**Kick-off: six-axis collaborative arm on a lifting column, with suction gripper**

Small packing lines still stack cartons by hand beside the conveyor. They need a palletiser that works next to people without a fence. We will build a six-axis collaborative arm on a lifting column, carrying a suction gripper. Plan for 1,000 a year.

**Work**
- Cartons weigh up to 6 kg and are up to 300 mm high. Their tops measure at least 500 × 250 mm.
- Payload at the tool face is 10 kg, gripper included.
- Reach is 1,350 mm from the shoulder axis to the tool's centreline, tool pointing down.
- The arm serves pallets on both sides: at least 300° of turn about its base, at 150°/s.
- The column lifts at least 450 mm at 60 mm/s or more. Fully down, the robot's foot is no higher than 1,150 mm above the floor.

**Limits**
- The arm alone weighs at most 45 kg, and everything together at most 80 kg.
- The gripper stays within 620 × 260 mm in plan, measured over its edges.
- The arm is protected to IP54. Dust and cardboard scraps must stay off the column's guides.

**Safety**
- Contact forces follow ISO/TS 15066.
- If power fails at standstill, the tool may sink by 30 mm at most.
- The carton must stay held if power or air fails.
- Nothing on the column may close to less than 25 mm on a finger (ISO 13854).

**Interfaces**
- Floor: four M12 anchors on a 230 mm square.
- Tool face: ISO 9409-1-50-4-M6.
- Control cabinet: 48 V behind a 12 A breaker, and CAN. The arm draws about 500 W in use. The lift has its own feed.
- Air: 6 bar.

Processes and suppliers are open.

**Design reasoning**

## What full reach asks of the shoulder

With the tool pointing down, the worst static case is the arm stretched level with 10 kg on it. The payload alone puts 10 × 9.81 × 1.35 = 132 N m on the shoulder. I estimate the arm's own weight at about 130 N m, to be confirmed by weighing, so the shoulder must hold some 260 N m. Its drive is rated at 281 N m, with a 433 N m peak. The gripper has to count within the 10 kg: another 3 kg would add 40 N m and pass the rating.

The elbow carries 10 × 9.81 × 0.703 = 69 N m of payload and, by estimate, at most 50 N m of forearm, against 135 N m. The wrists work hardest with the tool swung level. The middle of a 300 mm carton is then 390 mm from the axis, so 7 kg gives 27 N m and the gripper about 4 N m. The first wrist is rated at 51 N m, the other two at 35 N m.

## One joint in four sizes

Belts from motors at the base would take weight off the upper arm. But the elbow's motor and gear weigh only 1.1 kg, so moving them inboard saves 1.1 × 9.81 × 0.647 = 7 N m, and it puts belts where the wires run. I give every axis its own module instead.

Each module has a frameless motor, a 100:1 strain wave gear and a crossed roller bearing on one axis. At 3,000 rpm the output turns at 180°/s. The gears are size 32 at base and shoulder, 25 at the elbow and 17 at the wrists. The large bearing allows 450 N m of tilt, just above the shoulder's peak. A stop on the shoulder's brake, at about 500 N m, overloads the one in the base: the brake must slip sooner, or the bearing be stronger.

The price is power. The 800 W shoulder motor gives its rated 3.75 N m only up to about 2,000 rpm, or 120°/s at the joint. The 12 A supply limits it further. The larger axes give full torque or full speed, not both.

## Joining modules without outside flanges

An ordinary flange with its screws outside the 142 mm shoulder branch would grow to about 166 mm and leave edges near people's hands. I use keyholes instead. Twelve M6 heads pass through the plate, a 10° twist seats them, and a spanner tightens them through a 6.5 mm gap. A radial screw fixes the angle. At the 500 N m of a brake stop each screw must give 500 / (12 × 0.059) = 706 N of friction, or about 4.7 kN of clamping at a friction of 0.15. A rubber band then closes the gap, with a sliding ring where a joint turns.

## Holding still when the power goes

A sprung pin drops into an eight-tooth ring on the motor shaft. The next tooth is at most 45° away, which is 0.45° at the joint. Shoulder, elbow and first wrist together let the tool sink 10.6 + 5.5 + 0.8 = 17 mm.

A rigid ring would pass the shock of a stop from speed into the gear. The ring is therefore clamped between friction facings that slip at 5 N m in the shoulder. That is about 500 N m at the joint, well over the 260 N m to be held.

## Links and castings

The upper arm is a 114 × 4 mm tube in 6061-T6. At the shoulder's peak its stress is 433,000 / 36,700 = 12 MPa, so stiffness sets the size. The forearm is 78 × 3 mm. Turned ends are bonded 35 mm deep and pinned for angle.

Joint housings, base and elbow bend are A356 castings, machined on seats and faces. Six hollow housings an arm, 6,000 a year, justify dies and cores over milling from solid. The caps are die-cast A380 with 2° of draft. Ribs in the shoulder caps take heat from the driver boards. Output flanges, motor supports and shafts are turned.

## A column that stays stiff at full lift

Two square extrusions slide in one another, 116 mm in 136 mm. Acetal pads run in two rows, 304 mm apart. One row could ride on the inner stage, which would widen the spacing when the column is down. At full lift nothing would be gained, and those pads could no longer be set from outside. Both rows therefore sit in the outer stage, each pad on a threaded adjuster.

At the shoulder's peak a pad takes 433 / 0.304 / 2 = 712 N. Even with all of its 300 N preload added, that is only 2.8 MPa over 360 mm², where acetal bears some 10 MPa. At full lift and reach the inner stage's bending lowers the tool by about 1 mm and the outer stage's by another 0.5 mm.

A 20 × 5 ball screw lifts the inner stage. Moving weight is about 600 N. Pad drag is 16 × 300 × 0.2 = 960 N. The drive is rated at 3,000 N and 75 mm/s. The screw can run backwards, so the motor has a brake.

## Making vacuum at the gripper

A pump in the cabinet would have to empty more than 5 m of 5 mm hose, over 100 ml, at every pick. An ejector on the gripper needs only compressed air through that hose. Four cups with 76 mm lips at 0.6 bar of vacuum pull 4 × 272 = 1,090 N, against 69 N for a 7 kg carton.

The suction valve is normally open, so loss of power doesn't drop the carton. A check valve keeps the vacuum in the cups when the air fails, for a time still to be measured. Blow-off reaches the cups by its own hose, past that valve. The frame is a 6 mm aluminium plate edged with foam.

## Wires inside, air outside

Power and CAN run through a tube inside each hollow shaft, fixed to the joint's output, so no cable hangs outside the arm's joints. There are no plugs at the couplings. Changing a joint means freeing its wires from the boards and drawing them through.

The air hose runs in a corrugated conduit held in four swivelling balls, with loops of 1,300, 1,020 and 1,050 mm. A closed chain of 32 links feeds it. At full lift the chain needs about 314 + 555 = 869 mm of its 960 mm.

## Building and servicing it

Each module is built and tested on the bench. The column's pads are set, the lift is run fully down, and only then is its motor screwed tight, so that the nut has drawn it into line. The arm is coupled from base to tool with the wires fed through. Boards are connected, caps closed, and gripper, chain and conduit come last. A cap lifts off with three or four screws to reach brake, encoders and board.

## Check against the brief

- **Payload and cartons:** to be confirmed by weighing. On the estimated masses the shoulder has 281 − 260 = 21 N m to spare. 10 kg leaves 7 kg for the carton with a 3 kg gripper. The cups span 436 × 210 mm.
- **Reach:** met, 647 + 600.5 + 102.5 = 1,350 mm.
- **Turn about the base:** the joint gives 350° against 300°; whether the conduit lasts over that turn is open, as told below.
- **Turning speed:** geared for 180°/s; acceleration with a carton is to be tested.
- **Lift:** met, 500 mm at 75 mm/s. The foot is at 1,001 mm when down.
- **Mass:** met by estimate, 38.5 kg for the arm and 66.5 kg in all.
- **Gripper in plan:** met, 558 × 232 mm over the foam.
- **Power:** 10.5 A × 48 V = 504 W in use, without the lift, which has its own socket and cable. Peaks reach about 20 A, so whether the 12 A breaker holds is to be tested over a real cycle.
- **IP54:** to be tested.
- **Column guides:** met. The wiper stops scraps, but fine dust would pass its 0.5 mm slot. A felt ring under the wiper, glued into the outer stage, closes it and fills the groove in each face of the inner stage. The price is some drag, for which the lift has 3,000 − 600 − 960 = 1,440 N in hand.
- **Contact force:** missed at full speed, as 150°/s at 1.35 m is 3.5 m/s. A safety scanner in the cell therefore slows the arm to 0.25 m/s while anyone is near; the forces at that speed are to be tested. Collisions are sensed from motor current, as there are no torque sensors.
- **Sinking:** met by geometry, at most 17 mm at the tool face when it points down. The gripper's far end, when it lies along the arm, would sink 31.3 mm with six teeth; with eight it is 31.3 × 6/8 = 23.5 mm. That holds only if the motors set the joints down on the pins, as in free fall the shoulder's clutch, set within a tenth, slips on by up to 260 / (450 − 260) = 1.4 times the fall. A 1 F buffer in the control box, behind the 12 A breaker, keeps motors and controller powered for that. A limiter charges it at 5 A, in 1 × 48 / 5 = 10 s, as an empty buffer would trip the breaker. Down to 40 V it gives 0.5 × 1 × (48² − 40²) = 352 J, or 0.7 s at 504 W. The pin's fall time, which the buffer must outlast, is to be tested.
- **Holding the carton:** met for loss of power or of the air supply, one at a time. How long it holds without any air is to be tested. Cardboard leaks, so a 20 l air tank behind a non-return valve, and a pressure switch ahead of it, give the arm time to set the carton down. From 6 to 4 bar the tank yields 20 × 2 = 40 l of free air, or 20 s at the 120 l/min that the ejector may use; the lift's full stroke takes 7 s. If power and air fail together, the arm can't set the carton down, and it is held only until the tank is empty. A blackout that stops the compressor does just that, so this stays open: the buyer must say how long a carton must then stay held, and the tank be sized to suit.
- **Finger gap:** met under the top plate, 26.6 mm over the wiper's screw heads, and in the chain. An open chain's crossbars would leave 30 − 16 = 14 mm, and less in the bend. The closed chain has flat lids inside the bend, and outside it round ones that dip under the next crossbar. They leave under 4 mm in any bend, too little for a fingertip to enter, and the grooves over the round lids are under 3 mm deep.
- **Anchors, tool face, CAN and air:** met, with four 13.5 mm holes on a 230 mm square, four M6 threads on a 50 mm circle, a CAN pair in the base plug and an 8 × 5 mm hose for the 6 bar.
- **Volume:** castings and turned parts suit 1,000 a year; not costed.

Besides the base bearing, three weak spots remain. Joint travel is limited by software alone; end stops, or safety-rated limits on every joint, have yet to be added. Near the ends of travel the conduit bends tighter than it likes and will wear sooner, so its loops must be recut or the travel narrowed. The wide gripper can meet the forearm, and the wrist loop is not proven over all wrist positions, so each cell's program must keep clear. A hand could be caught there, so safety-rated limits on the wrists must bar these positions too. That is missed so far: the limits depend on all three wrist angles at once, and have to be worked out. The folded elbow would bring the first wrist up to the shoulder at 167°. The controller's safety-rated limit is therefore 150°, which keeps the two 326 − 149 = 177 mm apart, where a hand needs 100 mm.

Scanner, air tank and 48 V buffer belong to the cell and its control box, which aren't drawn.

Open points, not yet in the model that follows:
- It holds up release: the safety-rated wrist limits.
- So do these: the base bearing's overload in a brake stop, the limits of joint travel, the conduit's loops, and the air tank's size.

design.py (build123d, millimetres) builds the pieces and their assembly, and ends with product, the parts list, where each made piece names the folder of its shop programs. Its other words: bodies: what moves as one, the first standing still; joins: how the copies of a body hold; joints: a tree, each at 0 in the pose drawn; stops: copies that meet at the end of a range; loops: pins that close a linkage; couples: gears, screws, belts and cables; order: each copy with the way it comes from, and how far; show: about six seconds of the product at work; stands: false if it is held, hung or bolted down; mounted: what a wall, door or bench holds; yearly: how many are made in a year; spec: the ratings, loads, sizes and flows of such a product; drives: what moves each axis; tools: tool points with their payload; harnesses: wires and cables with their ends, holds and runs, cut to length; tolerances: datums, sizes and fits that matter, by piece. Part 1 of 4:

FILE: design.py
"""Six-axis collaborative arm, 10 kg and 1350 mm, on a lifting column, with a four-cup suction gripper."""
import math
from collections import defaultdict
from dataclasses import dataclass
from functools import cache

from build123d import *


YEARLY = 1000
STANDS, HANGS = (Align.CENTER, Align.CENTER, Align.MIN), (Align.CENTER, Align.CENTER, Align.MAX)
EDGE = 0.4  # lead-in on turned edges
SLIP, PILOT_PLAY, BOND, TIGHT = 0.04, 0.15, 0.3, 0.03  # on a shaft's diameter: turned pilot, coupling, epoxy in a drawn tube, ground press fit
SEAT_K, SEAT_M = 0.01, 0.01  # bearing seats: k5 on the shaft, M7 in the bore
REGISTER_PLAY = 0.01  # on the diameter of the spigots that centre the gear
STRETCH, BAND_PRESS = 0.9, 0.7  # rubber bands, 40 Shore A: on the diameter, and how much wider they are than their gap
LIP_PRESS = 0.3  # a lip seal on its shaft's diameter

SHOULDER_HEIGHT, UPPER_ARM, ELBOW_OFFSET, FOREARM, TOOL_OFFSET = 163, 647, 123.5, 600.5, 94
TURN, LEAN, FOLD, YAW = 7, 29.5, 87.5, -6.5
RANGE, ELBOW_RANGE = 175, 167  # the elbow is rated for 175 too, but its range ends where the first wrist meets the shoulder; the controller's safety-rated limit, 150, leaves room for a hand
RATIO, EFFICIENCY, SPEED, PAYLOAD = 100, 0.75, 180, 10
STROKE, RAISED, LEAD = 500, 85, 5

# Threads and screws
G18, G14 = 9.728, 13.157  # ISO 228 pipe threads G1/8 and G1/4
PITCH = {2: 0.4, 2.5: 0.45, 3: 0.5, 4: 0.7, 5: 0.8, 6: 1, 8: 1.25, 10: 1.5, G18: 0.907, G14: 1.337}
CLEAR = {2: 2.4, 2.5: 2.9, 3: 3.4, 4: 4.5, 5: 5.5, 6: 6.6, 8: 9, 10: 11}
HEAD = {2: 3.8, 2.5: 4.5, 3: 5.5, 4: 7, 5: 8.5, 6: 10, 8: 13, 10: 16}
KEY = {2: 1.5, 2.5: 2, 3: 2.5, 4: 3, 5: 4, 6: 5, 8: 6, 10: 8}
HEXAGON = {3: (5.5, 2), 4: (7, 2.8), 5: (8, 3.5), 6: (10, 4)}
NUT = {5: (8, 4.7), 8: (13, 6.8)}
SMALL_WASHER = {3: (3.2, 6, 0.5), 4: (4.3, 8, 0.5), 5: (5.3, 9, 1), 6: (6.4, 11, 1.6)}  # ISO 7092; they pass the keyholes
STANDOFF_FLATS = {2.5: 4.5, 3: 5, 4: 7}
CAP, HEX, SUNK, BUTTON = "ISO4762", "ISO4017", "ISO10642", "ISO7380"


@dataclass(frozen=True)
class Coupling:
    """Keyhole coupling. Its frame: z = 0 on the mating face, z into the keyhole plate, x through the locating screw."""
    name: str
    skin: float  # outside of the branch that takes the plate
    pilot: float
    plate: float
    gap: float  # for the heads and the spanner
    neck: float
    circle: float
    screw: float
    length: float
    count: int
    keyhole: float
    twist: float
    lock: float
    lock_length: float

    first = property(lambda c: (360 / c.count - c.twist) / 2 - 1.5)  # angle of the first screw
    grip = property(lambda c: c.plate + SMALL_WASHER[c.screw][2])
    notch = property(lambda c: c.lock_length + LOCK_SPOT + 1 - (c.skin - c.pilot) / 2)  # its flanks locate; the screw's tip stays 1 off its floor


LARGE = Coupling("Shoulder", skin=142, pilot=134, plate=7, gap=6.5, neck=104, circle=118, screw=6, length=20, count=12, keyhole=12, twist=10, lock=3, lock_length=5)
MEDIUM = Coupling("Elbow", skin=108, pilot=101, plate=6, gap=5.5, neck=76, circle=87, screw=5, length=16, count=12, keyhole=10, twist=11, lock=2.5, lock_length=5)
SLIM = Coupling("Forearm", skin=85, pilot=79, plate=5, gap=4, neck=57, circle=67, screw=4, length=12, count=10, keyhole=8.6, twist=12, lock=2.5, lock_length=4)
SMALL = Coupling("Wrist", skin=76, pilot=70, plate=5, gap=4.5, neck=52, circle=60, screw=3, length=10, count=10, keyhole=7, twist=12, lock=2.5, lock_length=4)
LOCK_SPOT = 0.4


@dataclass(frozen=True)
class Rear:
    """Shaft, brake, encoders and board. Heights count from the end shield's seat"""
    name: str
    bearing: tuple  # number, bore, outside, width
    preload: tuple  # wave washer behind the rear bearing: inside, outside, strip, free height, N as fitted
    tube_bearing: tuple
    seal: tuple  # outside, width
    tube_seal: tuple
    tube_bore: float
    rotor_bore: float
    screw: float  # wave generator, solenoid and tube hub
    screw_length: float
    shield: float
    shield_screws: tuple  # length, angles
    hub: float
    key: tuple  # DIN 6885: width and height, length, depth in the shaft
    flats: float  # on the hub, for the pressure plate
    nut: float  # thickness
    spring: tuple  # outside, fitted height
    facing: float  # thickness of the pressure plate and of each friction facing
    wheel: tuple  # brake ring: root diameter, thickness
    teeth_d: float
    solenoid: tuple  # length, width, height, pin, stroke
    solenoid_angle: float
    leads_angle: float
    disc: tuple  # tube hub: diameter, thickness, recess, screw circle
    bundle: float
    board_z: float
    board_d: float
    board_screw: float
    board_circle: float
    board_angles: tuple
    post_angles: tuple
    post: float
    way: float  # width of the wire way
    sockets: tuple  # radii on the board: bus through the shaft, bus through the branch, motor, brake

    pocket = property(lambda r: r.bearing[3] - BEARING_SINK + PRELOAD_H)
    hub_z = property(lambda r: r.shield + 0.5)
    spring_z = property(lambda r: NUT_SPARE + r.nut)  # this and the next three count from the hub's foot
    plate_z = property(lambda r: r.spring_z + r.spring[1])
    wheel_z = property(lambda r: r.plate_z + 2 * r.facing)
    cheek_z = property(lambda r: r.wheel_z + r.wheel[1] + r.facing)
    facing_d = property(lambda r: r.wheel[0] - 2)
    code_z = property(lambda r: r.board_z - CODE_GAP - CODE_T)
    magnet_z = property(lambda r: r.board_z - MAGNET_GAP - MAGNET_T)
    shaft_end = property(lambda r: r.magnet_z - SHIM - r.tube_bearing[3])


BIG = Rear("Arm", bearing=("6806", 30, 42, 7), preload=(35.5, 41.5, 0.7, 3.3, 165), tube_bearing=("6702", 15, 21, 4), seal=(40, 5), tube_seal=(32, 7), tube_bore=12, rotor_bore=36, screw=3, screw_length=8,
           shield=8.5, shield_screws=(16, (60, 180, 300)), hub=30, key=(3, 8, 1.8), flats=28, nut=2.5, spring=(40, 3), facing=1, wheel=(45, 3), teeth_d=55,
           solenoid=(18, 16, 15, 5, 4), solenoid_angle=90, leads_angle=270, disc=(34, 2.5, 5, 26), bundle=5.8,
           board_z=26.5, board_d=96, board_screw=3, board_circle=84, board_angles=(24, 156, 204, 336), post_angles=(45, 135, 225, 315), post=4, way=16, sockets=(-32, 24, 23.5, 29))
LITTLE = Rear("Wrist", bearing=("6704", 20, 27, 4), preload=(23, 26.5, 0.4, 2.4, 33), tube_bearing=("6700", 10, 15, 4), seal=(26, 4), tube_seal=(22, 6), tube_bore=8, rotor_bore=24, screw=2, screw_length=5,
              shield=5, shield_screws=(10, (80, 210, 343)), hub=22, key=(2, 6, 1.2), flats=20, nut=2, spring=(29, 2), facing=0.8, wheel=(32, 2), teeth_d=38,
              solenoid=(11, 10, 11, 3, 2.5), solenoid_angle=120, leads_angle=240, disc=(23, 2, 4, 17), bundle=3.9,
              board_z=20, board_d=66, board_screw=2.5, board_circle=56.5, board_angles=(34, 158, 326), post_angles=(60, 180, 300), post=3, way=10, sockets=(-21.3, 15.5, 16.5, 16.5))
BOARD_T, BRAKE_TEETH, EAR, TOOTH_ROOT = 2, 8, 1.5, 2.2
CLUTCH_PITCH, NUT_SPARE, NUT_NOTCH, CLUTCH_PLAY = 0.75, 0.5, (4, 1.2), 0.2  # slip clutch: the nut's thread, thread to spare, notches for a hook spanner, play on the hub
WAVES, SPRING_PRESS, SPRING_PLAY, SPRING_TRAVEL = 4, 0.2, 0.6, 2
BEARING_SINK, PRELOAD_H, PRELOAD_WAVES = 1.3, 1.5, 3  # the rear bearing begins so far under the end shield's seat; fitted height and waves of its washer
CLUTCH_SLIP, CLUTCH_FRICTION = 4 / 3, 0.35  # it is set to slip at this multiple of the motor's rated torque, within a tenth: 5, 2.4, 0.9 and 0.6 N m
# Encoders, alike in all joints: the ring's sizes, the radius of its reader, and the gap from the board to its face
CODE_BORE, CODE_D, CODE_T, CODE_R, CODE_GAP = 32, 40, 1, 17.8, 2.8  # motor: optical, 1400 lines
MAGNET_D, MAGNET_T, MAGNET_R, MAGNET_GAP = 29, 2, 11.24, 1.3  # output: nonius of 32 and 31 pole pairs, 19 bits
SHIM, SHIM_RANGE = 1, 0.5  # under the output's ring: picked so that its gap holds within 0.05
BRIDGES = ((-21, -22, 270), (-20, 19, 180), (21, -23, 90))  # x, y and heading of the half bridges on the large boards
HEAT_PAD, HEAT_GAP = (20, 4, 3), 2.4  # between each of them and a rib of the shoulder's cap


@dataclass(frozen=True)
class Gear:
    """Cup-type strain wave gear with its crossed roller bearing. Heights count from the output face"""
    name: str
    size: int
    out: Coupling
    rear: Rear
    d: float  # rigid ring and bearing
    race: float
    roller: float
    bore: float
    bearing_w: float
    cup: float
    cup_length: float
    boss: float
    ring_w: float
    ring_screws: tuple  # thread, length, count, circle
    cup_screws: tuple
    flange_screws: tuple  # class 12.9; their friction carries 1.5 times the peak torque
    nose: float
    band: tuple  # outside, width of ring and band together, width of the band
    grams: tuple  # rigid ring, cup, wave generator, inner ring, outer ring

    nose_z = property(lambda g: g.out.plate + g.out.gap)
    front = property(lambda g: g.out.plate + g.band[1])
    cup_z = property(lambda g: g.nose_z + g.bearing_w)
    ring_z = property(lambda g: g.cup_z + g.cup_length)
    web_z = property(lambda g: g.ring_z + g.ring_w)
    seat_z = property(lambda g: g.web_z + MOTOR_SEAT)
    collar_z = property(lambda g: g.web_z + 3 * g.ring_screws[0] - 0.5)
    screw_z = property(lambda g: g.web_z + 2 * g.ring_screws[0] - g.ring_screws[1])
    seal_z = property(lambda g: g.web_z + REGISTER)
    bearing_z = property(lambda g: g.seal_z + g.rear.seal[1] + 1.5)
    floor = property(lambda g: g.bearing_z + g.rear.bearing[3])
    shaft_z = property(lambda g: g.ring_z + 2 * g.rear.screw)


REGISTER, SPIGOT = 1.5, 3
MOTOR_SEAT = 3.5  # one bore of the housing centres the rigid ring and, over this length, the stator support
SIZE_32 = Gear("Shoulder", 32, LARGE, BIG, d=130, race=96, roller=5, bore=20, bearing_w=22.5, cup=83, cup_length=28, boss=54, ring_w=14,  # the bearing allows 450 N m of tilt
               ring_screws=(5, 65, 12, 120), cup_screws=(8, 20, 8, 40), flange_screws=(8, 20, 8, 80), nose=140, band=(145.5, 13.5, 5), grams=(830, 130, 290, 1050, 720))
SIZE_25 = Gear("Elbow", 25, MEDIUM, BIG, d=85, race=60, roller=3.5, bore=20, bearing_w=18.5, cup=64, cup_length=21, boss=42, ring_w=10,
               ring_screws=(4, 50, 12, 75), cup_screws=(6, 20, 8, 31), flange_screws=(6, 20, 8, 48), nose=106, band=(111.5, 11.5, 4.2), grams=(190, 60, 150, 290, 280))
SIZE_17 = Gear("Wrist", 17, SMALL, LITTLE, d=60, race=42, roller=2.5, bore=13, bearing_w=15, cup=44, cup_length=17, boss=32, ring_w=6.5,
               ring_screws=(3, 40, 12, 54), cup_screws=(5, 12, 6, 22), flange_screws=(4, 12, 8, 34), nose=73.5, band=(78, 10, 3.5), grams=(65, 25, 55, 115, 115))


@dataclass(frozen=True)
class Module:
    """A joint. Its frame: z = 0 on the output face, z along the barrel toward the cap, x along the branch."""
    name: str
    gear: Gear
    side: Coupling
    d: float
    cross: float  # height of the branch's axis
    branch: float
    blend: float
    crease: float
    rim: float  # middle of the slanted rim, over the branch's axis
    crown: float  # top of the cap, over the branch's axis
    cap_wall: float
    grooves: int
    bore: float
    seat: float
    motor: tuple  # stator, air gap, stack, end turns
    post_circle: float
    watts: int
    grams: tuple  # stator, rotor
    torque: tuple  # rated, peak

    rear = property(lambda m: m.gear.rear)
    top = property(lambda m: m.cross + m.crown)
    face_x = property(lambda m: m.branch - m.side.plate)
    socket = property(lambda m: Plane((m.face_x, 0, m.cross), x_dir=(0, 0, 1), z_dir=(1, 0, 0)))
    stack_z = property(lambda m: m.gear.floor + 0.5 + m.motor[3])
    can = property(lambda m: m.motor[0] + 5.5)
    motor_torque = property(lambda m: m.torque[0] / RATIO / EFFICIENCY)
    recess_z = property(lambda m: m.top - m.rear.post - 2.5)
    post_length = property(lambda m: m.recess_z - 2 - m.seat - m.rear.shield)

    def slant(self, lift=0):
        return Plane((0, 0, self.cross + self.rim + lift), x_dir=(cos(SLANT), 0, sin(SLANT)), z_dir=(-sin(SLANT), 0, cos(SLANT)))


SHOULDER = Module("Shoulder", SIZE_32, LARGE, d=144, cross=106, branch=98, blend=10, crease=30, rim=61, crown=95, cap_wall=2.5, grooves=13,
                  bore=135, seat=146, motor=(100, 64, 35, 7), post_circle=118, watts=800, grams=(1350, 480), torque=(281, 433))
ELBOW = Module("Elbow", SIZE_25, MEDIUM, d=110, cross=73, branch=82, blend=2.5, crease=22, rim=50, crown=83, cap_wall=2.5, grooves=9,
               bore=102, seat=108, motor=(80, 55, 18, 5.5), post_circle=91, watts=450, grams=(480, 170), torque=(135, 204))
WRIST_1 = Module("First wrist", SIZE_17, SLIM, d=87, cross=85.3, branch=63, blend=8, crease=34, rim=40, crown=72, cap_wall=2, grooves=0,
                 bore=79, seat=111.8, motor=(60, 37, 20, 4.5), post_circle=68, watts=200, grams=(300, 85), torque=(51, 70))
WRIST = Module("Wrist", SIZE_17, SMALL, d=77.5, cross=60, branch=47.5, blend=4.5, crease=21, rim=33.5, crown=61, cap_wall=2, grooves=0,
               bore=69, seat=82.5, motor=(50, 33, 14, 3.5), post_circle=59, watts=150, grams=(150, 40), torque=(35, 55))
MODULES = (SHOULDER, ELBOW, WRIST_1, WRIST)
SLANT, COLLAR, TAPER = 13, 0.6, 25  # rear rim; styling step round the front; length over which a wide barrel narrows
RIM_BEAD, STEP_DRAFT, MARK = 3, 1, (1, 6)  # the bead and the styling step narrow away from the die's parting
CAP_DRAFT, CAP_EDGE, FACET = 2, 4, 9
PANEL, PANEL_RIM = 0.5, 5.5  # the smooth caps' raised top, and the border round it
GASKET, GASKET_FREE = 2.1, 3  # closed-cell foam, squeezed by a third when the cap seats on its standoffs
GROOVE_PITCH, GROOVE_W, GROOVE_DEPTH = 7, 3.5, 0.8
POCKET_DRAFT, RIB, LAND = 3, 3, 1.5  # the land lies between the pockets and the keyholes of the plate that covers them
ELBOW_RIBS = 8  # so few that the wire opening lies between two of them
RING_FOOT = 1  # the cover ring's sliding face

# Base
FOOT_D, FOOT_T, BASE_D, BOLT_CIRCLE, BASE_DRAFT = 220, 18, 145, 185, 1.5
FOOT_WASHER = (10.5, 20, 2)
BASE_FACE = SHOULDER_HEIGHT - SHOULDER.cross
BASE_HOLLOW, BASE_LEDGE, BASE_BORE = 128, 40, 100
BOSS_W, BOSS_H, BOSS_Y, SOCKET_Z, SOCKET_D, SOCKET_PITCH = 40, 52, 105, 33, 24, 28.3
SOCKET_FLANGE, SOCKET_THREAD = 35, 23  # M23 x 1 circular connector
DOWEL_D, DOWEL_L, DOWEL_X = 6, 16, 88

# Links
UPPER_TUBE, FORE_TUBE = (114, 4), (78, 3)
LAP = 35  # bonded length of each tube end
LINK_PIN, LINK_PIN_Z, FORE_CLOCK = (4, 8), 12, 90  # a pin clocks each end in its tube
BEND_X, BEND_Z, BEND_D, BEND_SWELL = 55, ELBOW.cross - ELBOW_OFFSET, 89, 0.07
BEND_SOCKET = Plane((-BEND_X, 0, BEND_Z), x_dir=(0, -1, 0), z_dir=(-1, 0, 0))
BEND_BORES, BEND_CHEEK = (72, 86, 54), (48, 54)
UPPER_SPAN = UPPER_ARM - SHOULDER.face_x - ELBOW.face_x
FORE_SPAN = FOREARM - BEND_X - WRIST_1.face_x


@dataclass(frozen=True)
class TubeEnd:
    name: str
    coupling: Coupling
    tube: tuple
    band: tuple  # inside, outside, width
    flare: tuple  # diameter and height, from the band to the tube
    pin_angle: float = 0  # from the notch

    shoulder = property(lambda e: e.flare[-1][1])


UPPER_ROOT = TubeEnd("Upper arm root", LARGE, UPPER_TUBE, (137, 146, 8), ((148, 15), (148, 20, 6), (114, 30, 8), (114, 36)))
UPPER_TIP = TubeEnd("Upper arm tip", MEDIUM, UPPER_TUBE, (103, 113, 8), ((113, 14), (114, 18)))
FORE_END = TubeEnd("Forearm end", SLIM, FORE_TUBE, (81, 88, 5.5), ((87, 10.5), (87, 13, 2), (78, 15.5, 2), (78, 18)), 135)

# Tool end, z = 0 on the last joint's output face. Tool face to ISO 9409-1-50-4-M6.
TOOL_FACE = WRIST.cross - TOOL_OFFSET
TOOL_RING_T, TOOL_RING_BORE, TOOL_BORE, TOOL_LEDGE, TOOL_WELL, TOOL_CIRCLE = 7, 48, 55, -17, 40, 62
ISO_D, ISO_CIRCLE, ISO_RECESS, ISO_DEPTH = 63, 50, 31.5, 6
TOOL_SOCKET = Plane((0, SMALL.skin / 2 - 0.5, -13), x_dir=(1, 0, 0), z_dir=(0, 1, 0))
TOOL_BOARD_D, TOOL_BOARD_CIRCLE, TOOL_BOARD_ANGLES = 54, 47, (20, 160, 270)
TOOL_PLUGS = ((-18, -2, 0), (17, -1, 180), (-13, 13, 0))  # x, y and heading of the sockets for power, bus and tool

# Gripper, z = 0 on the tool face
ADAPTER_H, ADAPTER_D, ADAPTER_FOOT = 41, 72, 84
FRAME_L, FRAME_W, FRAME_T, BUMPER_D, CORNER_LEG = 516, 190, 6, 42, 24
FRAME_Z = -ADAPTER_H - FRAME_T
FRAME_PIN = [(31, 0)]  # keys the frame to the adapter
WINDOWS = ((-180, 40, 70), (214, 34, 130), (112, 84, 130))  # middle, length, width
CUP_X, CUP_Y, CUP_D = 178, 65, 88
BLOCK, BLOCK_H, BLOCK_SCREW, PORT_Z = 25, 39, 7.5, -20
MANIFOLD_X, MANIFOLD_W, MANIFOLD_H, MANIFOLD_L, GALLERY = 35, 20, 30, 84, 8  # under the frame
EJECTOR_AT, EJECTOR, EJECTOR_BOSS = (-70, 25), (90, 22, 30), 6  # it lies across the frame
SUCTION_Z, SUPPLY_PORT = 20, (20, 12)  # height of the ejector's suction port; place and height of its supply port
RELEASE_X, RELEASE_Y, RELEASE_TIE = -37, 18, (35, 67)  # hose for blow-off and vacuum switch: its ports along ejector and manifold, and its tie behind the bumper
INLINE_AT, INLINE_H, FILTER, CHECK_VALVE, STEM = (-2, -58), 26, (15, 33), (14, 28), (8, 14)  # in-line fittings: first mouth, height over the frame, diameters and lengths
FILTER_CLIP = (8, 19)
HANK_AT, HANK_L, HANK_R, HANK_DROOP, HANK_ROLL, SENSOR_CABLE = (-219, 44), 44, 21, 14, 22, 5  # the spare length of the ejector's cable, tied at its high end
TIE_POST, TIE_MOUNT = (10, 34), (13, 3.5)
RAMP_AT, RAMP_HEADING, RAMP_SLOPE = (-138, -30), -15, 15  # where the conduit comes down onto the frame
RAMP_T, RAMP_SIDES, RAMP_FOOT, RAMP_L, RAMP_SCREWS = 2, (-12, 36), 20, 36, [(0, 12), (24, 12)]
CLIP, CLIP_SCREW = (35, 20, 1), (26, -26)  # the conduit's end clip: bore, width, strip; and its screw on the ramp

# Conduit and its holders
CONDUIT_SEAT, POST_D, POST_H = 35.1, 12, 11  # the seats take corrugated conduit NW 29, 34.5 across
HOLDER, HOLDER_H, HOLDER_T, HOLDER_Z = 54, 61, 20, 34  # width, height, thickness, and the conduit's height over the foot
BALL_D, BALL_W, BALL_SEAT, BALL_SWING, BALL_PRESS = 50, 24, 8, 35, 0.1  # a ball round the conduit snaps into each holder, tight enough to stay as it is set
FEED_R, FEED_BORE, FEED_SOCKET, FEED_ROLL = 21, 28, (41, 20), 13  # the fitting in which the conduit begins
CLAMP_W, CLAMP_T, CLAMP_EAR, CLAMP_GAP = 18, 1.5, 15, 7
UPPER_CLAMPS, FORE_CLAMPS = (67, 423), (88, 438)
UPPER_POSTS, UPPER_EARS, FORE_POSTS, FORE_EARS = (-90, -90), 62, (12, 0), 95  # each post's angle round its tube, and the ears' angle from the post
UPPER_AIMS, FORE_AIMS = ((42, 0, -35), (-62, 0, 28)), ((15, -18, -30), (10, 22, -8))  # each holder's turn on its post, and its ball's turn and tilt
STRETCHES = 415, 362  # lengths along the upper arm and the forearm
LOOPS = 1300, 1020, 1050  # free lengths at base, elbow and wrist: cut longer than one pallet needs, for the axes to swing wide

# Column
BASE_Z = 1086
PLATE, PLATE_CORNER, PLATE_BOLTS, ADAPTER_PLATE_T, TOP_PLATE_T = 196, 5, 170, 20, 14
INNER, INNER_WALL, INNER_CORNER, INNER_PORTS, INNER_L = 116, 4, 10, 92, 877
OUTER, OUTER_WALL, OUTER_CORNER, OUTER_PORTS, OUTER_L = 136, 5, 9, 118, 910
FLOOR_PLATE, FLOOR_PLATE_T, ANCHORS = 280, 20, 230
INNER_Z = BASE_Z - ADAPTER_PLATE_T - TOP_PLATE_T - INNER_L
OUTER_TOP = FLOOR_PLATE_T + OUTER_L
WIPER, WIPER_T, WIPER_SLEEVE, STAGE_LINES = 140, 6, 11, 20
FELT_T = 5  # it lies under the wiper, over the upper pads
STAGE_GAP = (OUTER - INNER) / 2 - OUTER_WALL
PAD_D, PAD_T, PAD_X, PAD_END = 22, 4, 37, 18
ADJUSTER, ADJUSTER_HEAD, ADJUSTER_KEY, ADJUSTER_LIFT = (10, 1), (16, 2), 5, 0.7  # thread, head under the pad, hexagon, room to back off
PAD_ROWS = (INNER_Z + STROKE - RAISED + PAD_END - FLOOR_PLATE_T, OUTER_L - PAD_END)  # both in the outer stage, 304 apart at any lift
FREE_SCREW, STOP_COLLAR = 170, (32, 14)  # fully down, this much ball screw is left between motor and nut, to bend with the guide
SKIRT, SKIRT_SCREWS = 150 + FREE_SCREW, 24  # the inner stage reaches this far past the nut plate, down round the motor
NUT_PLATE_T, NUT_D, NUT_FLANGE, NUT_CIRCLE, NUT_L, SCREW_D = 12, 36, (58, 10), 47, 50, 20  # ball screw 20 x 5
NUT_PLATE, NUT_PLATE_Z = INNER - 2 * INNER_WALL - 0.4, INNER_Z + SKIRT - NUT_PLATE_T
NUT_Z = NUT_PLATE_Z - NUT_FLANGE[1]
LIFT_MOTOR, LIFT_MOTOR_L, LIFT_MOTOR_HOLES, JOURNAL = 80, 170, 64, (14, 22)
MOTOR_FLOAT, MOTOR_WASHER, MOTOR_SINK = 2, (8.4, 21, 4), (25, 13)  # the motor can shift so far each way until its screws are tight
SCREW_Z, SCREW_L = NUT_Z - RAISED - FREE_SCREW, FREE_SCREW + STROKE + NUT_L
LIFT_SOCKET_Z, LIFT_LEADS_Z = 40, 12

# Energy chain. A link's frame: x from its eyes to its pins, z toward the outside of the bend
CHAIN_PITCH, CHAIN_W, CHAIN_H, CHAIN_R = 30, 36, 22, 100
CHAIN_SIDE, CHAIN_BAR, CHAIN_PIN, CHAIN_PLAY, CHAIN_BACKLASH, CHAIN_SLACK = 6, (16, 2.5), 6, 0.2, 1, 2
CHAIN_LID = 1.9, 1.5  # flat lids inside the bend: they end so far from the pivots, and their thickness
CHAIN_HOOD = 10.8, 1.5, 42, 5  # round lids outside the bend: radius, thickness, reach to each side in degrees, and where their foot begins
CHAIN_END, CHAIN_END_SCREWS = 52, [(-30, 0), (-44, 0)]
CHAIN_AT = (278, -40, 68)  # the moving end's pivot, from the robot's foot
CHAIN_BENDS = [angle for count, angle in ((4, 0.5), (4, 0), (1, 8), (16, 10.5), (4, 0), (4, 0.5)) for _ in range(count)]  # at each pivot
CHAIN_TIES, CHAIN_TIE, CHAIN_TIE_ROOM = slice(5, -2, 5), (4.8, 1.3), 12  # loose ties, in which the robot cable slides along the inside of the bend
END_CLAMP, END_CLAMP_X, END_CLAMP_SPAN, END_CLAMP_SCREWS = 44, -97, 32, 30  # two clamps, in line with the chain, take the conduit's end
BRACKET_T, BRACKET_Z, BRACKET_LEG, BRACKET_BOLTS = 4, 32, (53, 90), (38, 68)  # it ties the moving end to the lift, behind the base and the conduit
STAY_T, STAY_W, STAY_LEG, STAY_SCREWS = 4, 38, 50, 15


def sin(degrees):
    return math.sin(math.radians(degrees))


def cos(degrees):
    return math.cos(math.radians(degrees))


def tan(degrees):
    return math.tan(math.radians(degrees))


def polar(r, angle):
    return r * cos(angle), r * sin(angle)


def circle(d, count, first=0):
    return [polar(d / 2, first + k * 360 / count) for k in range(count)]


def square(side):
    return [(x * side / 2, y * side / 2) for x, y in ((1, 1), (-1, 1), (-1, -1), (1, -1))]


def above(z):
    return Plane.XY.offset(z)


def below(z):
    """The face that looks down; its points are given as seen from above."""
    return Plane((0, 0, z), x_dir=(1, 0, 0), z_dir=(0, 0, -1))


@dataclass
class Holes:
    """Like holes in one face. A tapped hole's depth is that of its thread."""
    name: str
    face: Plane
    points: list
    d: float
    depth: float
    kind: str = "drilled"  # or tapped, reamed, bored
    through: bool = False
    counterbore: tuple = None
    countersink: float = 0
    fine: float = 0

    pitch = property(lambda h: h.fine or PITCH[h.d])
    core = property(lambda h: round(h.d - h.pitch + 0.001, 1 if h.d > 3 else 2) if h.kind == "tapped" else h.d)
    drilled = property(lambda h: h.depth + (1.5 * h.pitch + 0.1 if h.kind == "tapped" and not h.through else 0))
    places = property(lambda h: [h.face.location * Pos(x, -y if h.face.z_dir.Z < -0.5 else y) for x, y in h.points])


def drill(*groups):
    for holes in groups:
        with Locations(*holes.places):
            Cylinder(holes.d / 2, holes.depth, align=HANGS, mode=Mode.SUBTRACT)
            if holes.drilled > holes.depth:
                Cylinder(holes.core / 2, holes.drilled, align=HANGS, mode=Mode.SUBTRACT)
            if holes.countersink:
                Cone(holes.d / 2, holes.countersink / 2, (holes.countersink - holes.d) / 2, align=HANGS, mode=Mode.SUBTRACT)
            if holes.counterbore:
                with Locations((0, 0, -holes.counterbore[1])):
                    Cylinder(holes.counterbore[0] / 2, holes.counterbore[1] + 3, align=STANDS, mode=Mode.SUBTRACT)


def steps(start, *runs):
    """A turned contour from a height on: each run is a diameter and the height at which it ends."""
    points = []
    for d, end in runs:
        points += [(d, start), (d, end)]
        start = end
    return points


def section(outside, inside=None, edge=EDGE):
    """The half section (radius, height) between two contours, with its square outer edges chamfered. A third size rounds that corner."""
    inside = inside or [(0, outside[0][1]), (0, outside[-1][1])]
    radii = {(d / 2, z): radius for d, z, *radius in (*outside, *inside)}
    ring = [Vector(d / 2, z) for d, z, *_ in (*outside, *reversed(inside))]
    ring = [p for p, q in zip(ring, ring[1:] + ring[:1]) if (p - q).length > 1e-6]
    points = []
    for before, p, after in zip(ring[-1:] + ring, ring, ring[1:] + ring[:1]):
        a, b = p - before, after - p
        sharp = edge and p.X > 0 and a.normalized().cross(b.normalized()).Z > 0.99 and min(a.length, b.length) > 2.2 * edge
        points += [p - a.normalized() * edge, p + b.normalized() * edge] if sharp else [p]
    return [(round(p.X, 4), round(p.Y, 4), *radii.get((p.X, p.Y), ())) for p in points]


def outline(points, plane=Plane.XZ):
    with BuildSketch(plane) as sketch:
        with BuildLine():
            Polyline(*[p[:2] for p in points], close=True)
        make_face()
        for x, y, radius in (p for p in points if len(p) == 3):
            fillet(sketch.vertices().sort_by_distance((x, y))[0], radius)
    return sketch.sketch


def turned(profile, *holes):
    with BuildPart() as part:
        revolve(outline(profile), Axis.Z)
        drill(*holes)
    return part.part


@cache
def make_ring(inside, outside, width, edge=0):
    return turned(section(steps(0, (outside, width)), steps(0, (inside, width)), edge))


# ---------------------------------------------------------------- standard parts

@cache
def make_screw(standard, d, length):
    tip = min(0.12 * d, 0.6)
    with BuildPart() as part:
        revolve(outline(section([(d - 2 * tip, -length), (d, tip - length), (d, 0)], edge=0)), Axis.Z)
        if standard == HEX:
            with BuildSketch():
                RegularPolygon(HEXAGON[d][0] / 2, 6, major_radius=False)
            extrude(amount=HEXAGON[d][1])
        else:
            head = {CAP: [(HEAD[d], 0), (HEAD[d], 0.9 * d), (HEAD[d] - 0.16 * d, d)], SUNK: [(d, -0.62 * d), (2.24 * d, 0)],
                    BUTTON: [(1.75 * d, 0), (1.75 * d, 0.08 * d), (1.4 * d, 0.36 * d), (0.9 * d, 0.55 * d)]}[standard]
            revolve(outline(section(head, edge=0)), Axis.Z)
            with BuildSketch(above(head[-1][1])):
                RegularPolygon(KEY[d] / 2 * (1 if standard == CAP else 0.8), 6, major_radius=False)
            extrude(amount=-(0.55 if standard == CAP else 0.35) * d, mode=Mode.SUBTRACT)
    return part.part


@cache
def make_nut(d):
    with BuildPart() as part:
        with BuildSketch():
            RegularPolygon(NUT[d][0] / 2, 6, major_radius=False)
            Circle(d / 2, mode=Mode.SUBTRACT)
        extrude(amount=NUT[d][1])
    return part.part


@cache
def make_pin(d, length):
    return turned(section(steps(0, (d, length))))


@cache
def make_standoff(d, length):
    with BuildPart() as part:
        with BuildSketch():
            RegularPolygon(STANDOFF_FLATS[d] / 2, 6, major_radius=False, rotation=30)
        extrude(amount=length)
        Cylinder(d / 2, 2 * d, align=HANGS)
        drill(Holes("thread", above(length), [(0, 0)], d, 2.5 * d))
    return part.part


def ball_track(bearing):
    """Outside of the inner ring."""
    return bearing[1] + 0.32 * (bearing[2] - bearing[1])


def ball_row(bearing, play=0):
    """The contour between the rings. The balls are drawn as a ridge on the inner ring, in the outer ring's groove"""
    d, width, rise = ball_track(bearing) + play, bearing[3], (bearing[2] - bearing[1]) / 8
    return [(d, 0), (d, width / 2 - rise), (d + 2 * rise, width / 2), (d, width / 2 + rise), (d, width)]


def make_bearing_inner(bearing):
    return turned(section(ball_row(bearing), steps(0, (bearing[1], bearing[3])), 0.3))


def make_bearing_outer(bearing):
    return turned(section(steps(0, (bearing[2], bearing[3])), ball_row(bearing, 0.1), 0.3))


# ---------------------------------------------------------------- couplings

def coupling_holes(c, face, through=0):
    return Holes("coupling screws", face, circle(c.circle, c.count, c.first), c.screw, through or c.length - c.grip + 1.5 * PITCH[c.screw], "tapped", bool(through))


def lock_face(c, face, skin=None):
    return Plane(face.from_local_coords(((skin or c.skin) / 2, 0, c.plate / 2)), x_dir=face.z_dir, z_dir=face.x_dir)


def lock_hole(c, face, skin=None):
    """A thicker lip is spot-faced deeper, so that the screw still reaches the notch."""
    skin = skin or c.skin
    return Holes("locating screw", lock_face(c, face, skin), [(0, 0)], c.lock, (skin - c.pilot) / 2 + 0.1, "tapped", True, (c.plate + 1, (skin - c.skin) / 2 + LOCK_SPOT))


def keyholes(c):
    """Ring of keyholes, and the notch for the locating screw."""
    with BuildSketch() as sketch:
        for k in range(c.count):
            angle = c.first + k * 360 / c.count
            seat, entry = Vector(polar(c.circle / 2, angle)), Vector(polar(c.circle / 2, angle + c.twist))
            SlotCenterPoint((seat + entry) / 2, seat, keyhole_slot(c))
            with Locations(entry):
                Circle(c.keyhole / 2)
        with Locations((c.pilot / 2, 0)):
            SlotOverall(2 * c.notch, c.lock + 0.1)
    return sketch.sketch


def keyhole_slot(c):
    return c.screw + 0.5


# ---------------------------------------------------------------- joint housing and cap

@cache
def housing_skin(m, stock=0):
    """Barrel and branch with their blend, the styling step, the zero mark and the bead on the rim, running on past each end by the stock."""
    g, r = m.gear, m.d / 2
    mouth = min(m.d, g.band[0] + 2)
    barrel = [(mouth, g.nose_z - stock), *([(mouth, g.front), (m.d, g.front + TAPER)] if mouth < m.d else []), (m.d, m.top + m.blend + stock)]
    with BuildPart() as part:
        Cylinder(r, barrel[-1][1], align=STANDS, rotation=(0, 0, 180))
        with BuildSketch(Plane((0, 0, m.cross), x_dir=(0, 0, 1), z_dir=(1, 0, 0))):
            Circle(m.side.skin / 2)
        extrude(amount=m.branch + stock)
        fillet([e for e in part.edges() if e.geom_type not in (GeomType.LINE, GeomType.CIRCLE)], m.blend)
        split(bisect_by=above(barrel[-2][1] if mouth < m.d else g.front))
        revolve(outline(section([*barrel[:-1], (m.d, max(barrel[-2][1], g.front))], edge=0), Plane.XZ.rotated((0, 0, 180))), Axis.Z)
        collar = revolve(outline(section([(d + 2 * COLLAR, z) for d, z in barrel], edge=0), Plane.XZ.rotated((0, 0, 180))), Axis.Z, mode=Mode.PRIVATE)
        with BuildSketch(Plane.XZ):
            with BuildLine():
                FilletPolyline((-r - 2, g.front + 1), (0.1 * r, g.front + 1.1 * m.crease), (r + 2, g.front - 1), radius=0.4 * r)
                Polyline((r + 2, g.front - 1), (r + 2, -stock), (-r - 2, -stock), (-r - 2, g.front + 1))
            make_face()
        add(collar & extrude(amount=r + 1, both=True, taper=STEP_DRAFT, mode=Mode.PRIVATE))
        left, right = (Plane(m.slant(-RIM_BEAD).location * Rot(side * STEP_DRAFT, 0, 0)) for side in (1, -1))
        add(Cylinder(r + COLLAR, barrel[-1][1], align=STANDS, rotation=(0, 0, 180), mode=Mode.PRIVATE).split(left).split(right))
        flare = math.degrees(math.atan2(m.d - mouth, 2 * TAPER))
        with BuildSketch(Plane((0, -mouth / 2 - COLLAR, g.front), x_dir=(1, 0, 0), z_dir=(0, -cos(flare), -sin(flare))).offset(0.1)):
            with Locations((0, MARK[1] / 2 + 1)):
                Rectangle(*MARK)
        extrude(amount=-COLLAR, taper=20, mode=Mode.SUBTRACT)
    return part.part


def pocket_depth(m):
    return min(m.face_x - m.bore / 2 - 3, 20)


@cache
def branch_pockets(m):
    """Cored pockets between the radial ribs and inside the central ring of the branch's face."""
    c = m.side
    hub, rim = round(0.16 * c.skin), (c.circle - c.keyhole) / 2 - LAND
    ribs = ELBOW_RIBS if m is ELBOW else c.count
    with BuildPart() as part:
        with BuildSketch(m.socket) as sectors:
            Circle(rim)
            Circle(hub + RIB, mode=Mode.SUBTRACT)
            with PolarLocations(rim / 2, ribs, 180 / ribs):
                Rectangle(rim + 2, RIB, mode=Mode.SUBTRACT)
            fillet([v for v in sectors.vertices() if abs(v.Y) > 0.1], 1.5 + pocket_depth(m) / 15)
            Circle(hub)
        extrude(amount=-pocket_depth(m), taper=POCKET_DRAFT)
        fillet(part.edges().group_by(Axis.X)[0], 1.5)
    return part.part


def window_length(m):
    return round(0.25 * m.side.skin)


def housing_bore(m, stock):
    g = m.gear
    return steps(g.nose_z, (g.d, g.cup_z), (g.cup + 3, g.ring_z + stock), (g.d - 2 * stock, g.seat_z), (m.bore, rim_top(m)))


def rim_top(m):
    return math.ceil(m.cross + m.rim + (m.d / 2 + m.blend / 2) * tan(SLANT))


def housing_profile(m, stock=0):
    """All that the lathe leaves of the casting, with stock on the rigid ring's seat."""
    g = m.gear
    return section(steps(g.nose_z, (g.nose, g.front), (4 * m.branch, rim_top(m))), housing_bore(m, stock), 0.5)


def ring_points(g):
    return circle(g.ring_screws[3], g.ring_screws[2], 180 / g.ring_screws[2])


def housing_holes(m):
    g = m.gear
    return Holes("gear screws", below(g.cup_z), ring_points(g), CLEAR[g.ring_screws[0]], g.cup_length, through=True)


@cache
def make_housing(m):
    c = m.side
    with BuildPart() as part:
        add(housing_skin(m))
        split(bisect_by=m.slant(), keep=Keep.BOTTOM)
        revolve(outline(housing_profile(m)), Axis.Z, mode=Mode.INTERSECT)
        with Locations(m.socket):
            add(pilot_recess(c), mode=Mode.SUBTRACT)
        add(branch_pockets(m), mode=Mode.SUBTRACT)
        with BuildSketch(m.socket):  # wire opening
            SlotCenterPoint((window_length(m) / 2, 0), (0, 0), m.rear.way)
        extrude(amount=m.bore / 2 - 2 - m.face_x, mode=Mode.SUBTRACT)
        drill(housing_holes(m), coupling_holes(c, m.socket), lock_hole(c, m.socket))
    return part.part


def pilot_recess(c):
    return turned(section([(c.pilot, 0), (c.pilot, c.plate - EDGE), (c.pilot + 2 * EDGE, c.plate)], edge=0))


def cap_body(m, wall):
    """The cap's outside, or the room inside a wall: a drafted drum whose top falls away over the branch."""
    r, low = m.d / 2 - wall, m.cross + m.rim - m.d / 2 * tan(SLANT) - 2
    height = m.top - wall - low
    with BuildPart() as part:
        with Locations((0, 0, low)):
            Cone(r, r - height * tan(CAP_DRAFT), height, align=STANDS, rotation=(0, 0, 180))
        split(bisect_by=Plane((facet_x(m), 0, m.top - wall), z_dir=(sin(FACET), 0, cos(FACET))), keep=Keep.BOTTOM)
        fillet(part.edges().filter_by(Axis.Y), 20)
        fillet([e for e in part.edges() if e.geom_type != GeomType.LINE and e.center().Z > low + 1], max(CAP_EDGE - wall, 1.5))
    return part.part


def facet_x(m):
    return m.d / 2 - 24


def post_points(m):
    return [polar(m.post_circle / 2, angle) for angle in m.rear.post_angles]


def board_top(m):
    return m.seat + m.rear.board_z + BOARD_T


def heat_ribs(m):
    """Tips of the ribs that take the bridges' heat, up to 9 W, into the cap. The smaller drives lose 2.5 W at most."""
    return [Pos(x, y, board_top(m) + HEAT_GAP) * Rot(0, 0, heading) for x, y, heading in BRIDGES if m is SHOULDER]


def make_heat_pad():
    with BuildPart() as part:
        Box(*HEAT_PAD, align=HANGS)
    return part.part


def bead(m):
    """Width and height of the bead round the cap's rim."""
    return 0.8 * m.cap_wall, 1.6 * m.cap_wall


def gate_section(m):
    """Flat pad on the bead, where the gate is trimmed off."""
    out, high = bead(m)
    with BuildSketch(Plane(m.slant(GASKET).from_local_coords((0, m.d / 2 + out)), x_dir=-m.slant().x_dir, z_dir=(0, 1, 0))) as sketch:
        Trapezoid(round(m.d / 12), high - 0.4, 85, align=(Align.CENTER, Align.MIN))
    return sketch.sketch


@cache
def cap_casting(m):
    r, (out, high), head = m.d / 2, bead(m), HEAD[m.rear.post] / 2 + 0.6
    outside, post_top = cap_body(m, 0), m.recess_z - 2
    with BuildPart() as room:
        add(cap_body(m, m.cap_wall))
        for angle, point in zip(m.rear.post_angles, post_points(m)):  # bosses, tied to the wall
            with BuildSketch(above(post_top)):
                SlotCenterPoint(polar(m.post_circle / 2 + 10, angle), point, 2 * head + 2.5)
            extrude(amount=m.top - post_top, taper=-5, mode=Mode.SUBTRACT)
        for tip in heat_ribs(m):
            with BuildSketch(Plane(tip)):
                RectangleRounded(*HEAT_PAD[:2], 1)
            extrude(amount=m.top - tip.position.Z, taper=-CAP_DRAFT, mode=Mode.SUBTRACT)
    with BuildPart() as part:
        for lift, radius in ((0, r + out), (high, r + out - 0.12), (high + out, r), (high + out + 5, r - m.cap_wall)):
            with BuildSketch(m.slant(GASKET + lift)):
                Ellipse(radius / cos(SLANT), radius, rotation=180)
        loft(ruled=True)
        add(outside.split(m.slant(GASKET + 1)))
        if not m.grooves:
            add(Pos(0, 0, PANEL) * outside & Pos(0, 0, m.top) * Cone(r - PANEL_RIM + 0.5, r - PANEL_RIM - 0.5, 12, mode=Mode.PRIVATE))
        extrude(gate_section(m), -out)
        add(room.part, mode=Mode.SUBTRACT)
        with Locations(*[(*point, m.recess_z) for point in post_points(m)]):
            add(turned(section([(2 * head, 0, 0.5), (2 * head + 1.2, m.top + 2 * PANEL - m.recess_z)], edge=0)), mode=Mode.SUBTRACT)
        if m.grooves:
            with BuildSketch(above(m.top)):
                for k in range(m.grooves):
                    x = facet_x(m) - (k + 1) * GROOVE_PITCH
                    beside = [abs(py) - head - 3 for px, py in post_points(m) if abs(px - x) < head + GROOVE_W]
                    with Locations((x, 0)):
                        SlotOverall(2 * round(min([math.sqrt((r - 9) ** 2 - x ** 2), *beside])), GROOVE_W, rotation=90)
            extrude(amount=-GROOVE_DEPTH, taper=20, mode=Mode.SUBTRACT)
    return part.part


def cap_holes(m):
    return Holes("cap screws", above(m.recess_z), post_points(m), CLEAR[m.rear.post], 2, through=True)


@cache
def make_cap(m):
    with BuildPart() as part:
        add(cap_casting(m))
        drill(cap_holes(m))
    return part.part


def gasket_sizes(m):
    return m.bore + 1.5, m.d + 2


def make_gasket(m):
    return make_ring(*gasket_sizes(m), GASKET_FREE)


def cover_ring_profile(g):
    """A face seal: the rubber band behind it seals it to the nose, and pushes its greased foot onto the next link's lip."""
    width, foot = g.band[1] - g.band[2], g.out.pilot + 1.5
    return section([(g.band[0], 0), (g.band[0] - 0.3, width)], [(g.nose + 0.5, 0), (g.nose + 0.2, width - RING_FOOT, 0.3), (foot + 0.1, width - RING_FOOT), (foot, width)], 0)


@cache
def make_cover_ring(g):
    return turned(cover_ring_profile(g))


def make_seal_band(g):
    return make_ring(g.nose - STRETCH, g.band[0], g.band[2] + BAND_PRESS)


# ---------------------------------------------------------------- output side of a joint

def flange_profile(g):
    c, (disc, _, recess, _) = g.out, g.rear.disc
    outside = steps(0, (c.pilot - PILOT_PLAY, c.plate), (c.neck, g.nose_z - 0.5), (g.race - 2, g.nose_z), (g.bore - SLIP, g.nose_z + SPIGOT))
    return section(outside, steps(0, (disc, recess), (g.rear.tube_bearing[1] + 0.5, g.nose_z + SPIGOT)))


def flange_points(g):
    return circle(g.flange_screws[3], g.flange_screws[2])


def cup_points(g):
    return circle(g.cup_screws[3], g.cup_screws[2], 180 / g.cup_screws[2])


def hub_points(r):
    return circle(r.disc[3], 6, 30)


def flange_holes(g):
    d, r = g.flange_screws[0], g.rear
    return (Holes("bearing screws", below(0), flange_points(g), CLEAR[d], g.nose_z, through=True, counterbore=(HEAD[d] + 1, d + 0.5)),
            Holes("tube hub screws", below(r.disc[2]), hub_points(r), r.screw, g.nose_z - r.disc[2], "tapped", True))


@cache
def make_output_flange(g):
    with BuildPart() as part:
        revolve(outline(flange_profile(g)), Axis.Z)
        extrude(keyholes(g.out), g.out.plate, mode=Mode.SUBTRACT)
        drill(*flange_holes(g))
    return part.part


def race(g, play):
    middle = (g.screw_z + g.cup_z) / 2
    return [(g.race + play, middle - g.roller), (g.race + play + 2 * g.roller, middle), (g.race + play, middle + g.roller), (g.race + play, g.cup_z)]


@cache
def make_roller_inner(g):
    """Its pilot, ground with the raceway, centres the cup."""
    outside = [(g.race, g.nose_z), *race(g, 0), *steps(g.cup_z, (g.bore - REGISTER_PLAY, boss_top(g)))]
    return turned(section(outside, steps(g.nose_z, (g.bore, g.nose_z + SPIGOT + 1), (shaft_bore(g.rear), boss_top(g)))),
                  Holes("flange", above(g.cup_z), flange_points(g), g.flange_screws[0], g.bearing_w), Holes("cup", above(g.cup_z), cup_points(g), g.cup_screws[0], g.bearing_w))


@cache
def make_roller_outer(g):
    d, _, _, pitch_circle = g.ring_screws
    outside = steps(g.nose_z, (pitch_circle - HEAD[d] - 0.6, g.screw_z), (g.d, g.cup_z))
    return turned(section(outside, [(g.race + 0.1, g.nose_z), *race(g, 0.1)]), Holes("screws", above(g.cup_z), ring_points(g), CLEAR[d], g.bearing_w))


@cache
def make_rigid_ring(g):
    return turned(section(steps(g.ring_z, (g.d, g.web_z)), steps(g.ring_z, (g.cup + 0.2, g.web_z))),
                  Holes("screws", above(g.web_z), ring_points(g), CLEAR[g.ring_screws[0]], g.ring_w))


def boss_top(g):
    return g.cup_z + g.cup_screws[0] - 1


@cache
def make_flexspline(g):
    outside = steps(g.cup_z, (g.boss, g.cup_z + 1), (g.cup - 1, g.ring_z), (g.cup, g.web_z))
    inside = [(g.bore, g.cup_z), (g.bore, boss_top(g)), (g.boss, boss_top(g)), (g.boss, g.cup_z + 1.6), (g.cup - 2, g.cup_z + 1.6), (g.cup - 2, g.web_z)]
    return turned(section(outside, inside, 0), Holes("screws", above(boss_top(g)), cup_points(g), CLEAR[g.cup_screws[0]], g.cup_screws[0]))


def shaft_bore(r):
    return r.tube_bearing[1] + 1


def generator_points(r):
    return circle((r.bearing[1] + shaft_bore(r)) / 2, 4)


def tube_seal_z(g):
    return g.ring_z - g.rear.tube_seal[1] - 0.5


@cache
def make_wave_generator(g):
    """Cam with its thin bearing, drawn round. Its hub has the seat of the seal that runs on the wire tube."""
    r, (seat, width), front = g.rear, g.rear.tube_seal, tube_seal_z(g)
    inside = steps(front, (seat, front + width), (seat - 2, g.shaft_z - r.screw), (shaft_bore(r), g.shaft_z), (r.bearing[1] + SLIP, g.web_z))
    return turned(section(steps(front, (seat + 4, g.ring_z), (g.cup - 2.2, g.web_z)), inside), Holes("screws", above(g.shaft_z), generator_points(r), CLEAR[r.screw], r.screw))

TUBE_STOP, TUBE_SHORT = 1, 0.3  # the hub's shoulder, and how far the tube ends under the encoder ring's face


def tube_length(m):
    return m.seat + m.rear.magnet_z + MAGNET_T - TUBE_SHORT - TUBE_STOP


def wire_tube_profile(m, stock=0):
    """Faced to length, with a lead-in for the seal's lip."""
    r, length = m.rear, tube_length(m)
    d, ends, lead = r.tube_bearing[1] - SLIP + stock, r.tube_bearing[1] - SLIP - 2 * EDGE, EDGE + stock / 2
    return section([(ends, 0), (d, lead), (d, length - lead), (ends, length)], steps(0, (r.tube_bore, length)), 0)


def make_wire_tube(m):
    return turned(wire_tube_profile(m))


def tube_hub_profile(r):
    d, t, recess, _ = r.disc
    return section(steps(0, (r.tube_bearing[1] + 2.6, recess - t), (d - SLIP, recess)), steps(0, (r.tube_bore, TUBE_STOP), (r.tube_bearing[1], recess)), 0.3)


def tube_hub_holes(r):
    return Holes("screws", above(r.disc[2]), hub_points(r), CLEAR[r.screw], r.disc[1], through=True)


@cache
def make_tube_hub(r):
    return turned(tube_hub_profile(r), tube_hub_holes(r))


@cache
def make_wire_bush(r):
    return turned(section(steps(-2.5, (r.tube_bore + 0.2, 0), (r.tube_bore + 2, 1)), steps(-2.5, (r.bundle, 1)), 0.3))


# ---------------------------------------------------------------- motor, brake and encoders

def support_profile(m):
    g, r, (stator, _, _, _) = m.gear, m.rear, m.motor
    outside = steps(g.web_z, (g.d - REGISTER_PLAY, g.collar_z), (m.can, m.seat - 2.5 * r.post), (m.bore - 1, m.seat))
    inside = steps(g.web_z, (g.cup + 3, g.seal_z), (r.seal[0], g.seal_z + r.seal[1]), (r.bearing[2] - 3, g.bearing_z), (r.bearing[2] - SEAT_M, g.floor), (stator - 2, m.stack_z), (stator + SLIP, m.seat))
    return section(outside, inside)


def support_holes(m):
    g, r, d = m.gear, m.rear, m.gear.ring_screws[0]
    return (Holes("gear screws", below(g.web_z), ring_points(g), d, 2 * d + 1.5 * PITCH[d], "tapped"),
            Holes("shield screws", above(m.seat), shield_points(m), r.post, r.shield_screws[0] - r.shield + 1.5 * PITCH[r.post], "tapped"),
            *[Holes("room for the standoffs' studs", above(m.seat), post_points(m), CLEAR[r.post], 2)] * (2 * r.post > r.shield))


def shield_points(m):
    return [polar(m.post_circle / 2, angle) for angle in m.rear.shield_screws[1]]


def notch(radius, width, angle=0):
    """An open notch that runs outward from a radius."""
    with BuildSketch() as sketch:
        SlotCenterPoint(polar(radius + width / 2 + 20, angle), polar(radius + width / 2, angle), width)
    return sketch.sketch


def way_radius(m):
    return m.motor[0] / 2 + 2


@cache
def make_stator_support(m):
    with BuildPart() as part:
        revolve(outline(support_profile(m)), Axis.Z)
        extrude(above(m.seat) * notch(way_radius(m), m.rear.way), -2.5 * m.rear.post - 1, mode=Mode.SUBTRACT)
        drill(*support_holes(m))
    return part.part


@cache
def make_stator(m):
    d, gap, stack, turns = m.motor
    return turned(section(steps(-turns, (d - 4, 0), (d, stack), (d - 4, stack + turns)), steps(-turns, (gap + 3, 0), (gap, stack), (gap + 3, stack + turns))))


def make_rotor(m):
    return make_ring(m.rear.rotor_bore, m.motor[1] - 1, m.motor[2], EDGE)


def shaft_profile(m, stock=0):
    """The seats of bearings, seal, rotor and brake hub are ground."""
    g, r = m.gear, m.rear
    seat, shoulder, top = r.bearing[1] + SEAT_K + stock, r.bearing[1] + 2, m.seat + r.shaft_end
    outside = steps(g.shaft_z, (seat, g.floor), (shoulder, g.floor + 1), (r.rotor_bore + 3, m.stack_z), (r.rotor_bore + TIGHT + stock, m.stack_z + m.motor[2]),
                    (shoulder, m.seat - BEARING_SINK), (seat, m.seat + r.hub_z), (r.tube_bearing[2] + SEAT_K + stock, top))
    return section(outside, [(shaft_bore(r), g.shaft_z), (shaft_bore(r), top - 1), (shaft_bore(r) + 2, top)], 0.3)


def shaft_holes(m):
    r = m.rear
    return Holes("wave generator screws", below(m.gear.shaft_z), generator_points(r), r.screw, 2 * r.screw, "tapped")


def key_floor(r):
    """Floor of the keyseat under the key's middle, with x along the shaft. Heights count from the end shield's seat."""
    return Plane((r.tube_bearing[2] / 2 - r.key[2], 0, r.shaft_end - 0.1 - r.key[1] / 2), x_dir=(0, 0, 1), z_dir=(1, 0, 0))


@cache
def make_motor_shaft(m):
    width, length, _ = m.rear.key
    with BuildPart() as part:
        revolve(outline(shaft_profile(m)), Axis.Z)
        with BuildSketch(Plane(Pos(0, 0, m.seat) * key_floor(m.rear).location)):  # open to the shaft's end
            with Locations((length / 2, 0)):
                SlotOverall(2 * length, width)
        extrude(amount=width, mode=Mode.SUBTRACT)
        drill(shaft_holes(m))
    return part.part


@cache
def make_key(r):
    with BuildPart() as part:
        with BuildSketch():
            SlotOverall(r.key[1], r.key[0])
        extrude(amount=r.key[0])
    return part.part


def shield_profile(m):
    r, winding = m.rear, m.stack_z + sum(m.motor[2:]) + 0.5 - m.seat
    inside = steps(-SPIGOT, *[(m.motor[0] - 3, winding)] * (winding > -SPIGOT), (r.bearing[2], r.pocket), (r.bearing[2] - 3, r.shield))
    return section(steps(-SPIGOT, (m.motor[0] + SLIP - REGISTER_PLAY, 0), (m.bore - 2, r.shield)), inside, 0.3)


def solenoid_r(r):
    return r.teeth_d / 2 + 1.5


def solenoid_ears(r):
    length, width = r.solenoid[:2]
    return [(solenoid_r(r) + length / 2, side * (width / 2 + r.screw + 0.5)) for side in (1, -1)]


def rotated(points, angle):
    return [(x * cos(angle) - y * sin(angle), x * sin(angle) + y * cos(angle)) for x, y in points]


def board_points(r):
    return [polar(r.board_circle / 2, angle) for angle in r.board_angles]


def leads_radius(m):
    return (m.motor[0] + m.motor[1]) / 4


def shield_holes(m):
    r, top = m.rear, above(m.rear.shield)
    return (Holes("shield screws", top, shield_points(m), CLEAR[r.post], r.shield, through=True),
            Holes("cap standoffs", top, post_points(m), r.post, r.shield, "tapped", True),
            Holes("board standoffs", top, board_points(r), r.board_screw, r.shield + SPIGOT, "tapped", True),
            Holes("solenoid", top, rotated(solenoid_ears(r), r.solenoid_angle), r.screw, r.shield + SPIGOT, "tapped", True))


def shield_notches(m):
    return [(way_radius(m), m.rear.way, 0), (leads_radius(m) - 4, m.rear.way, m.rear.leads_angle)]


@cache
def make_end_shield(m):
    with BuildPart() as part:
        revolve(outline(shield_profile(m)), Axis.Z)
        for sizes in shield_notches(m):
            extrude(notch(*sizes), m.rear.shield, both=True, mode=Mode.SUBTRACT)
        drill(*shield_holes(m))
    return part.part


@cache
def make_preload_washer(r):
    """Drawn a little higher than it sits."""
    inside, outside, t = r.preload[:3]
    with BuildPart() as part:
        for k in range(8 * PRELOAD_WAVES + 1):
            rise = (PRELOAD_H + SPRING_PRESS - t) * (0, 0, 0.3, 0.7, 1, 1, 0.7, 0.3)[k % 8]
            with BuildSketch(Plane.XZ.rotated((0, 0, k * 45 / PRELOAD_WAVES))):
                with Locations(((inside + outside) / 4, t / 2 + rise)):
                    Rectangle((outside - inside) / 2, t)
        loft(ruled=True)
    return part.part


def brake_hub_profile(r, stock=0):
    """Thread for the nut, seat for plate and ring, the cheek that they are pressed onto, and a flange for the code ring. The bore is ground."""
    flange, cheek = r.code_z - r.hub_z, [(r.facing_d, r.cheek_z + 0.5)] * (r.facing_d < CODE_D)
    outside = steps(0, (r.hub, r.cheek_z), *cheek, (max(r.facing_d, CODE_D - 2), flange), (CODE_BORE - SLIP, flange + CODE_T))
    return section(outside, steps(0, (r.tube_bearing[2] - SEAT_M - stock, hub_floor(r)), (MAGNET_D + 1, flange + CODE_T)), 0.2)


def hub_floor(r):
    return r.magnet_z - SHIM - r.hub_z


def flats_top(r):
    return r.wheel_z - r.facing / 2


def keyway_top(r):
    return r.tube_bearing[2] / 2 - r.key[2] + r.key[0] + 0.2


@cache
def make_brake_hub(r):
    with BuildPart() as part:
        revolve(outline(brake_hub_profile(r)), Axis.Z)
        Box(keyway_top(r), r.key[0], hub_floor(r), align=(Align.MIN, Align.CENTER, Align.MIN), mode=Mode.SUBTRACT)
        with GridLocations(0, r.hub + r.flats, 1, 2):
            Box(r.hub, r.hub, flats_top(r), align=STANDS, mode=Mode.SUBTRACT)
    return part.part


def clutch_nut_outline(r, bore):
    with BuildSketch() as sketch:
        Circle(r.spring[0] / 2)
        Circle(bore / 2, mode=Mode.SUBTRACT)
        with PolarLocations(r.spring[0] / 2, 4):
            RectangleRounded(2 * NUT_NOTCH[1], NUT_NOTCH[0], 0.4, mode=Mode.SUBTRACT)
    return sketch.sketch


@cache
def make_clutch_nut(r):
    with BuildPart() as part:
        extrude(clutch_nut_outline(r, r.hub), r.nut)
    return part.part


def pressure_plate_outline(r):
    with BuildSketch() as sketch:
        Circle(r.facing_d / 2)
        with BuildSketch(mode=Mode.SUBTRACT):
            Circle((r.hub + CLUTCH_PLAY) / 2)
            Rectangle(r.facing_d, r.flats + CLUTCH_PLAY, mode=Mode.INTERSECT)
    return sketch.sketch


@cache
def make_pressure_plate(r):
    with BuildPart() as part:
        extrude(pressure_plate_outline(r), r.facing)
    return part.part


def brake_ring_profile(r, d):
    t = r.wheel[1]
    return section(steps(0, (d, t)), [(r.hub + CLUTCH_PLAY / 2, 0), (r.hub + CLUTCH_PLAY / 2, t - EDGE), (r.hub + CLUTCH_PLAY / 2 + 2 * EDGE, t)], 0)


def brake_outline(r):
    with BuildSketch() as sketch:
        Circle(r.wheel[0] / 2)
        with PolarLocations(r.teeth_d / 4, BRAKE_TEETH):
            Rectangle(r.teeth_d / 2, r.solenoid[3])
        fillet([v for v in sketch.vertices() if Vector(v).length < r.wheel[0] / 2 + 0.1], TOOTH_ROOT)
    return sketch.sketch


@cache
def make_brake_ring(r):
    with BuildPart() as part:
        revolve(outline(brake_ring_profile(r, r.teeth_d + 1)), Axis.Z)
        extrude(brake_outline(r), r.wheel[1], mode=Mode.INTERSECT)
    return part.part


def clutch_force(m):
    """What the spring must give, in N. Each of the ring's two facings rubs at its mean radius."""
    lever = (m.rear.hub + m.rear.facing_d) / 2
    return 5 * round(1000 * CLUTCH_SLIP * m.motor_torque / (CLUTCH_FRICTION * lever) / 5)
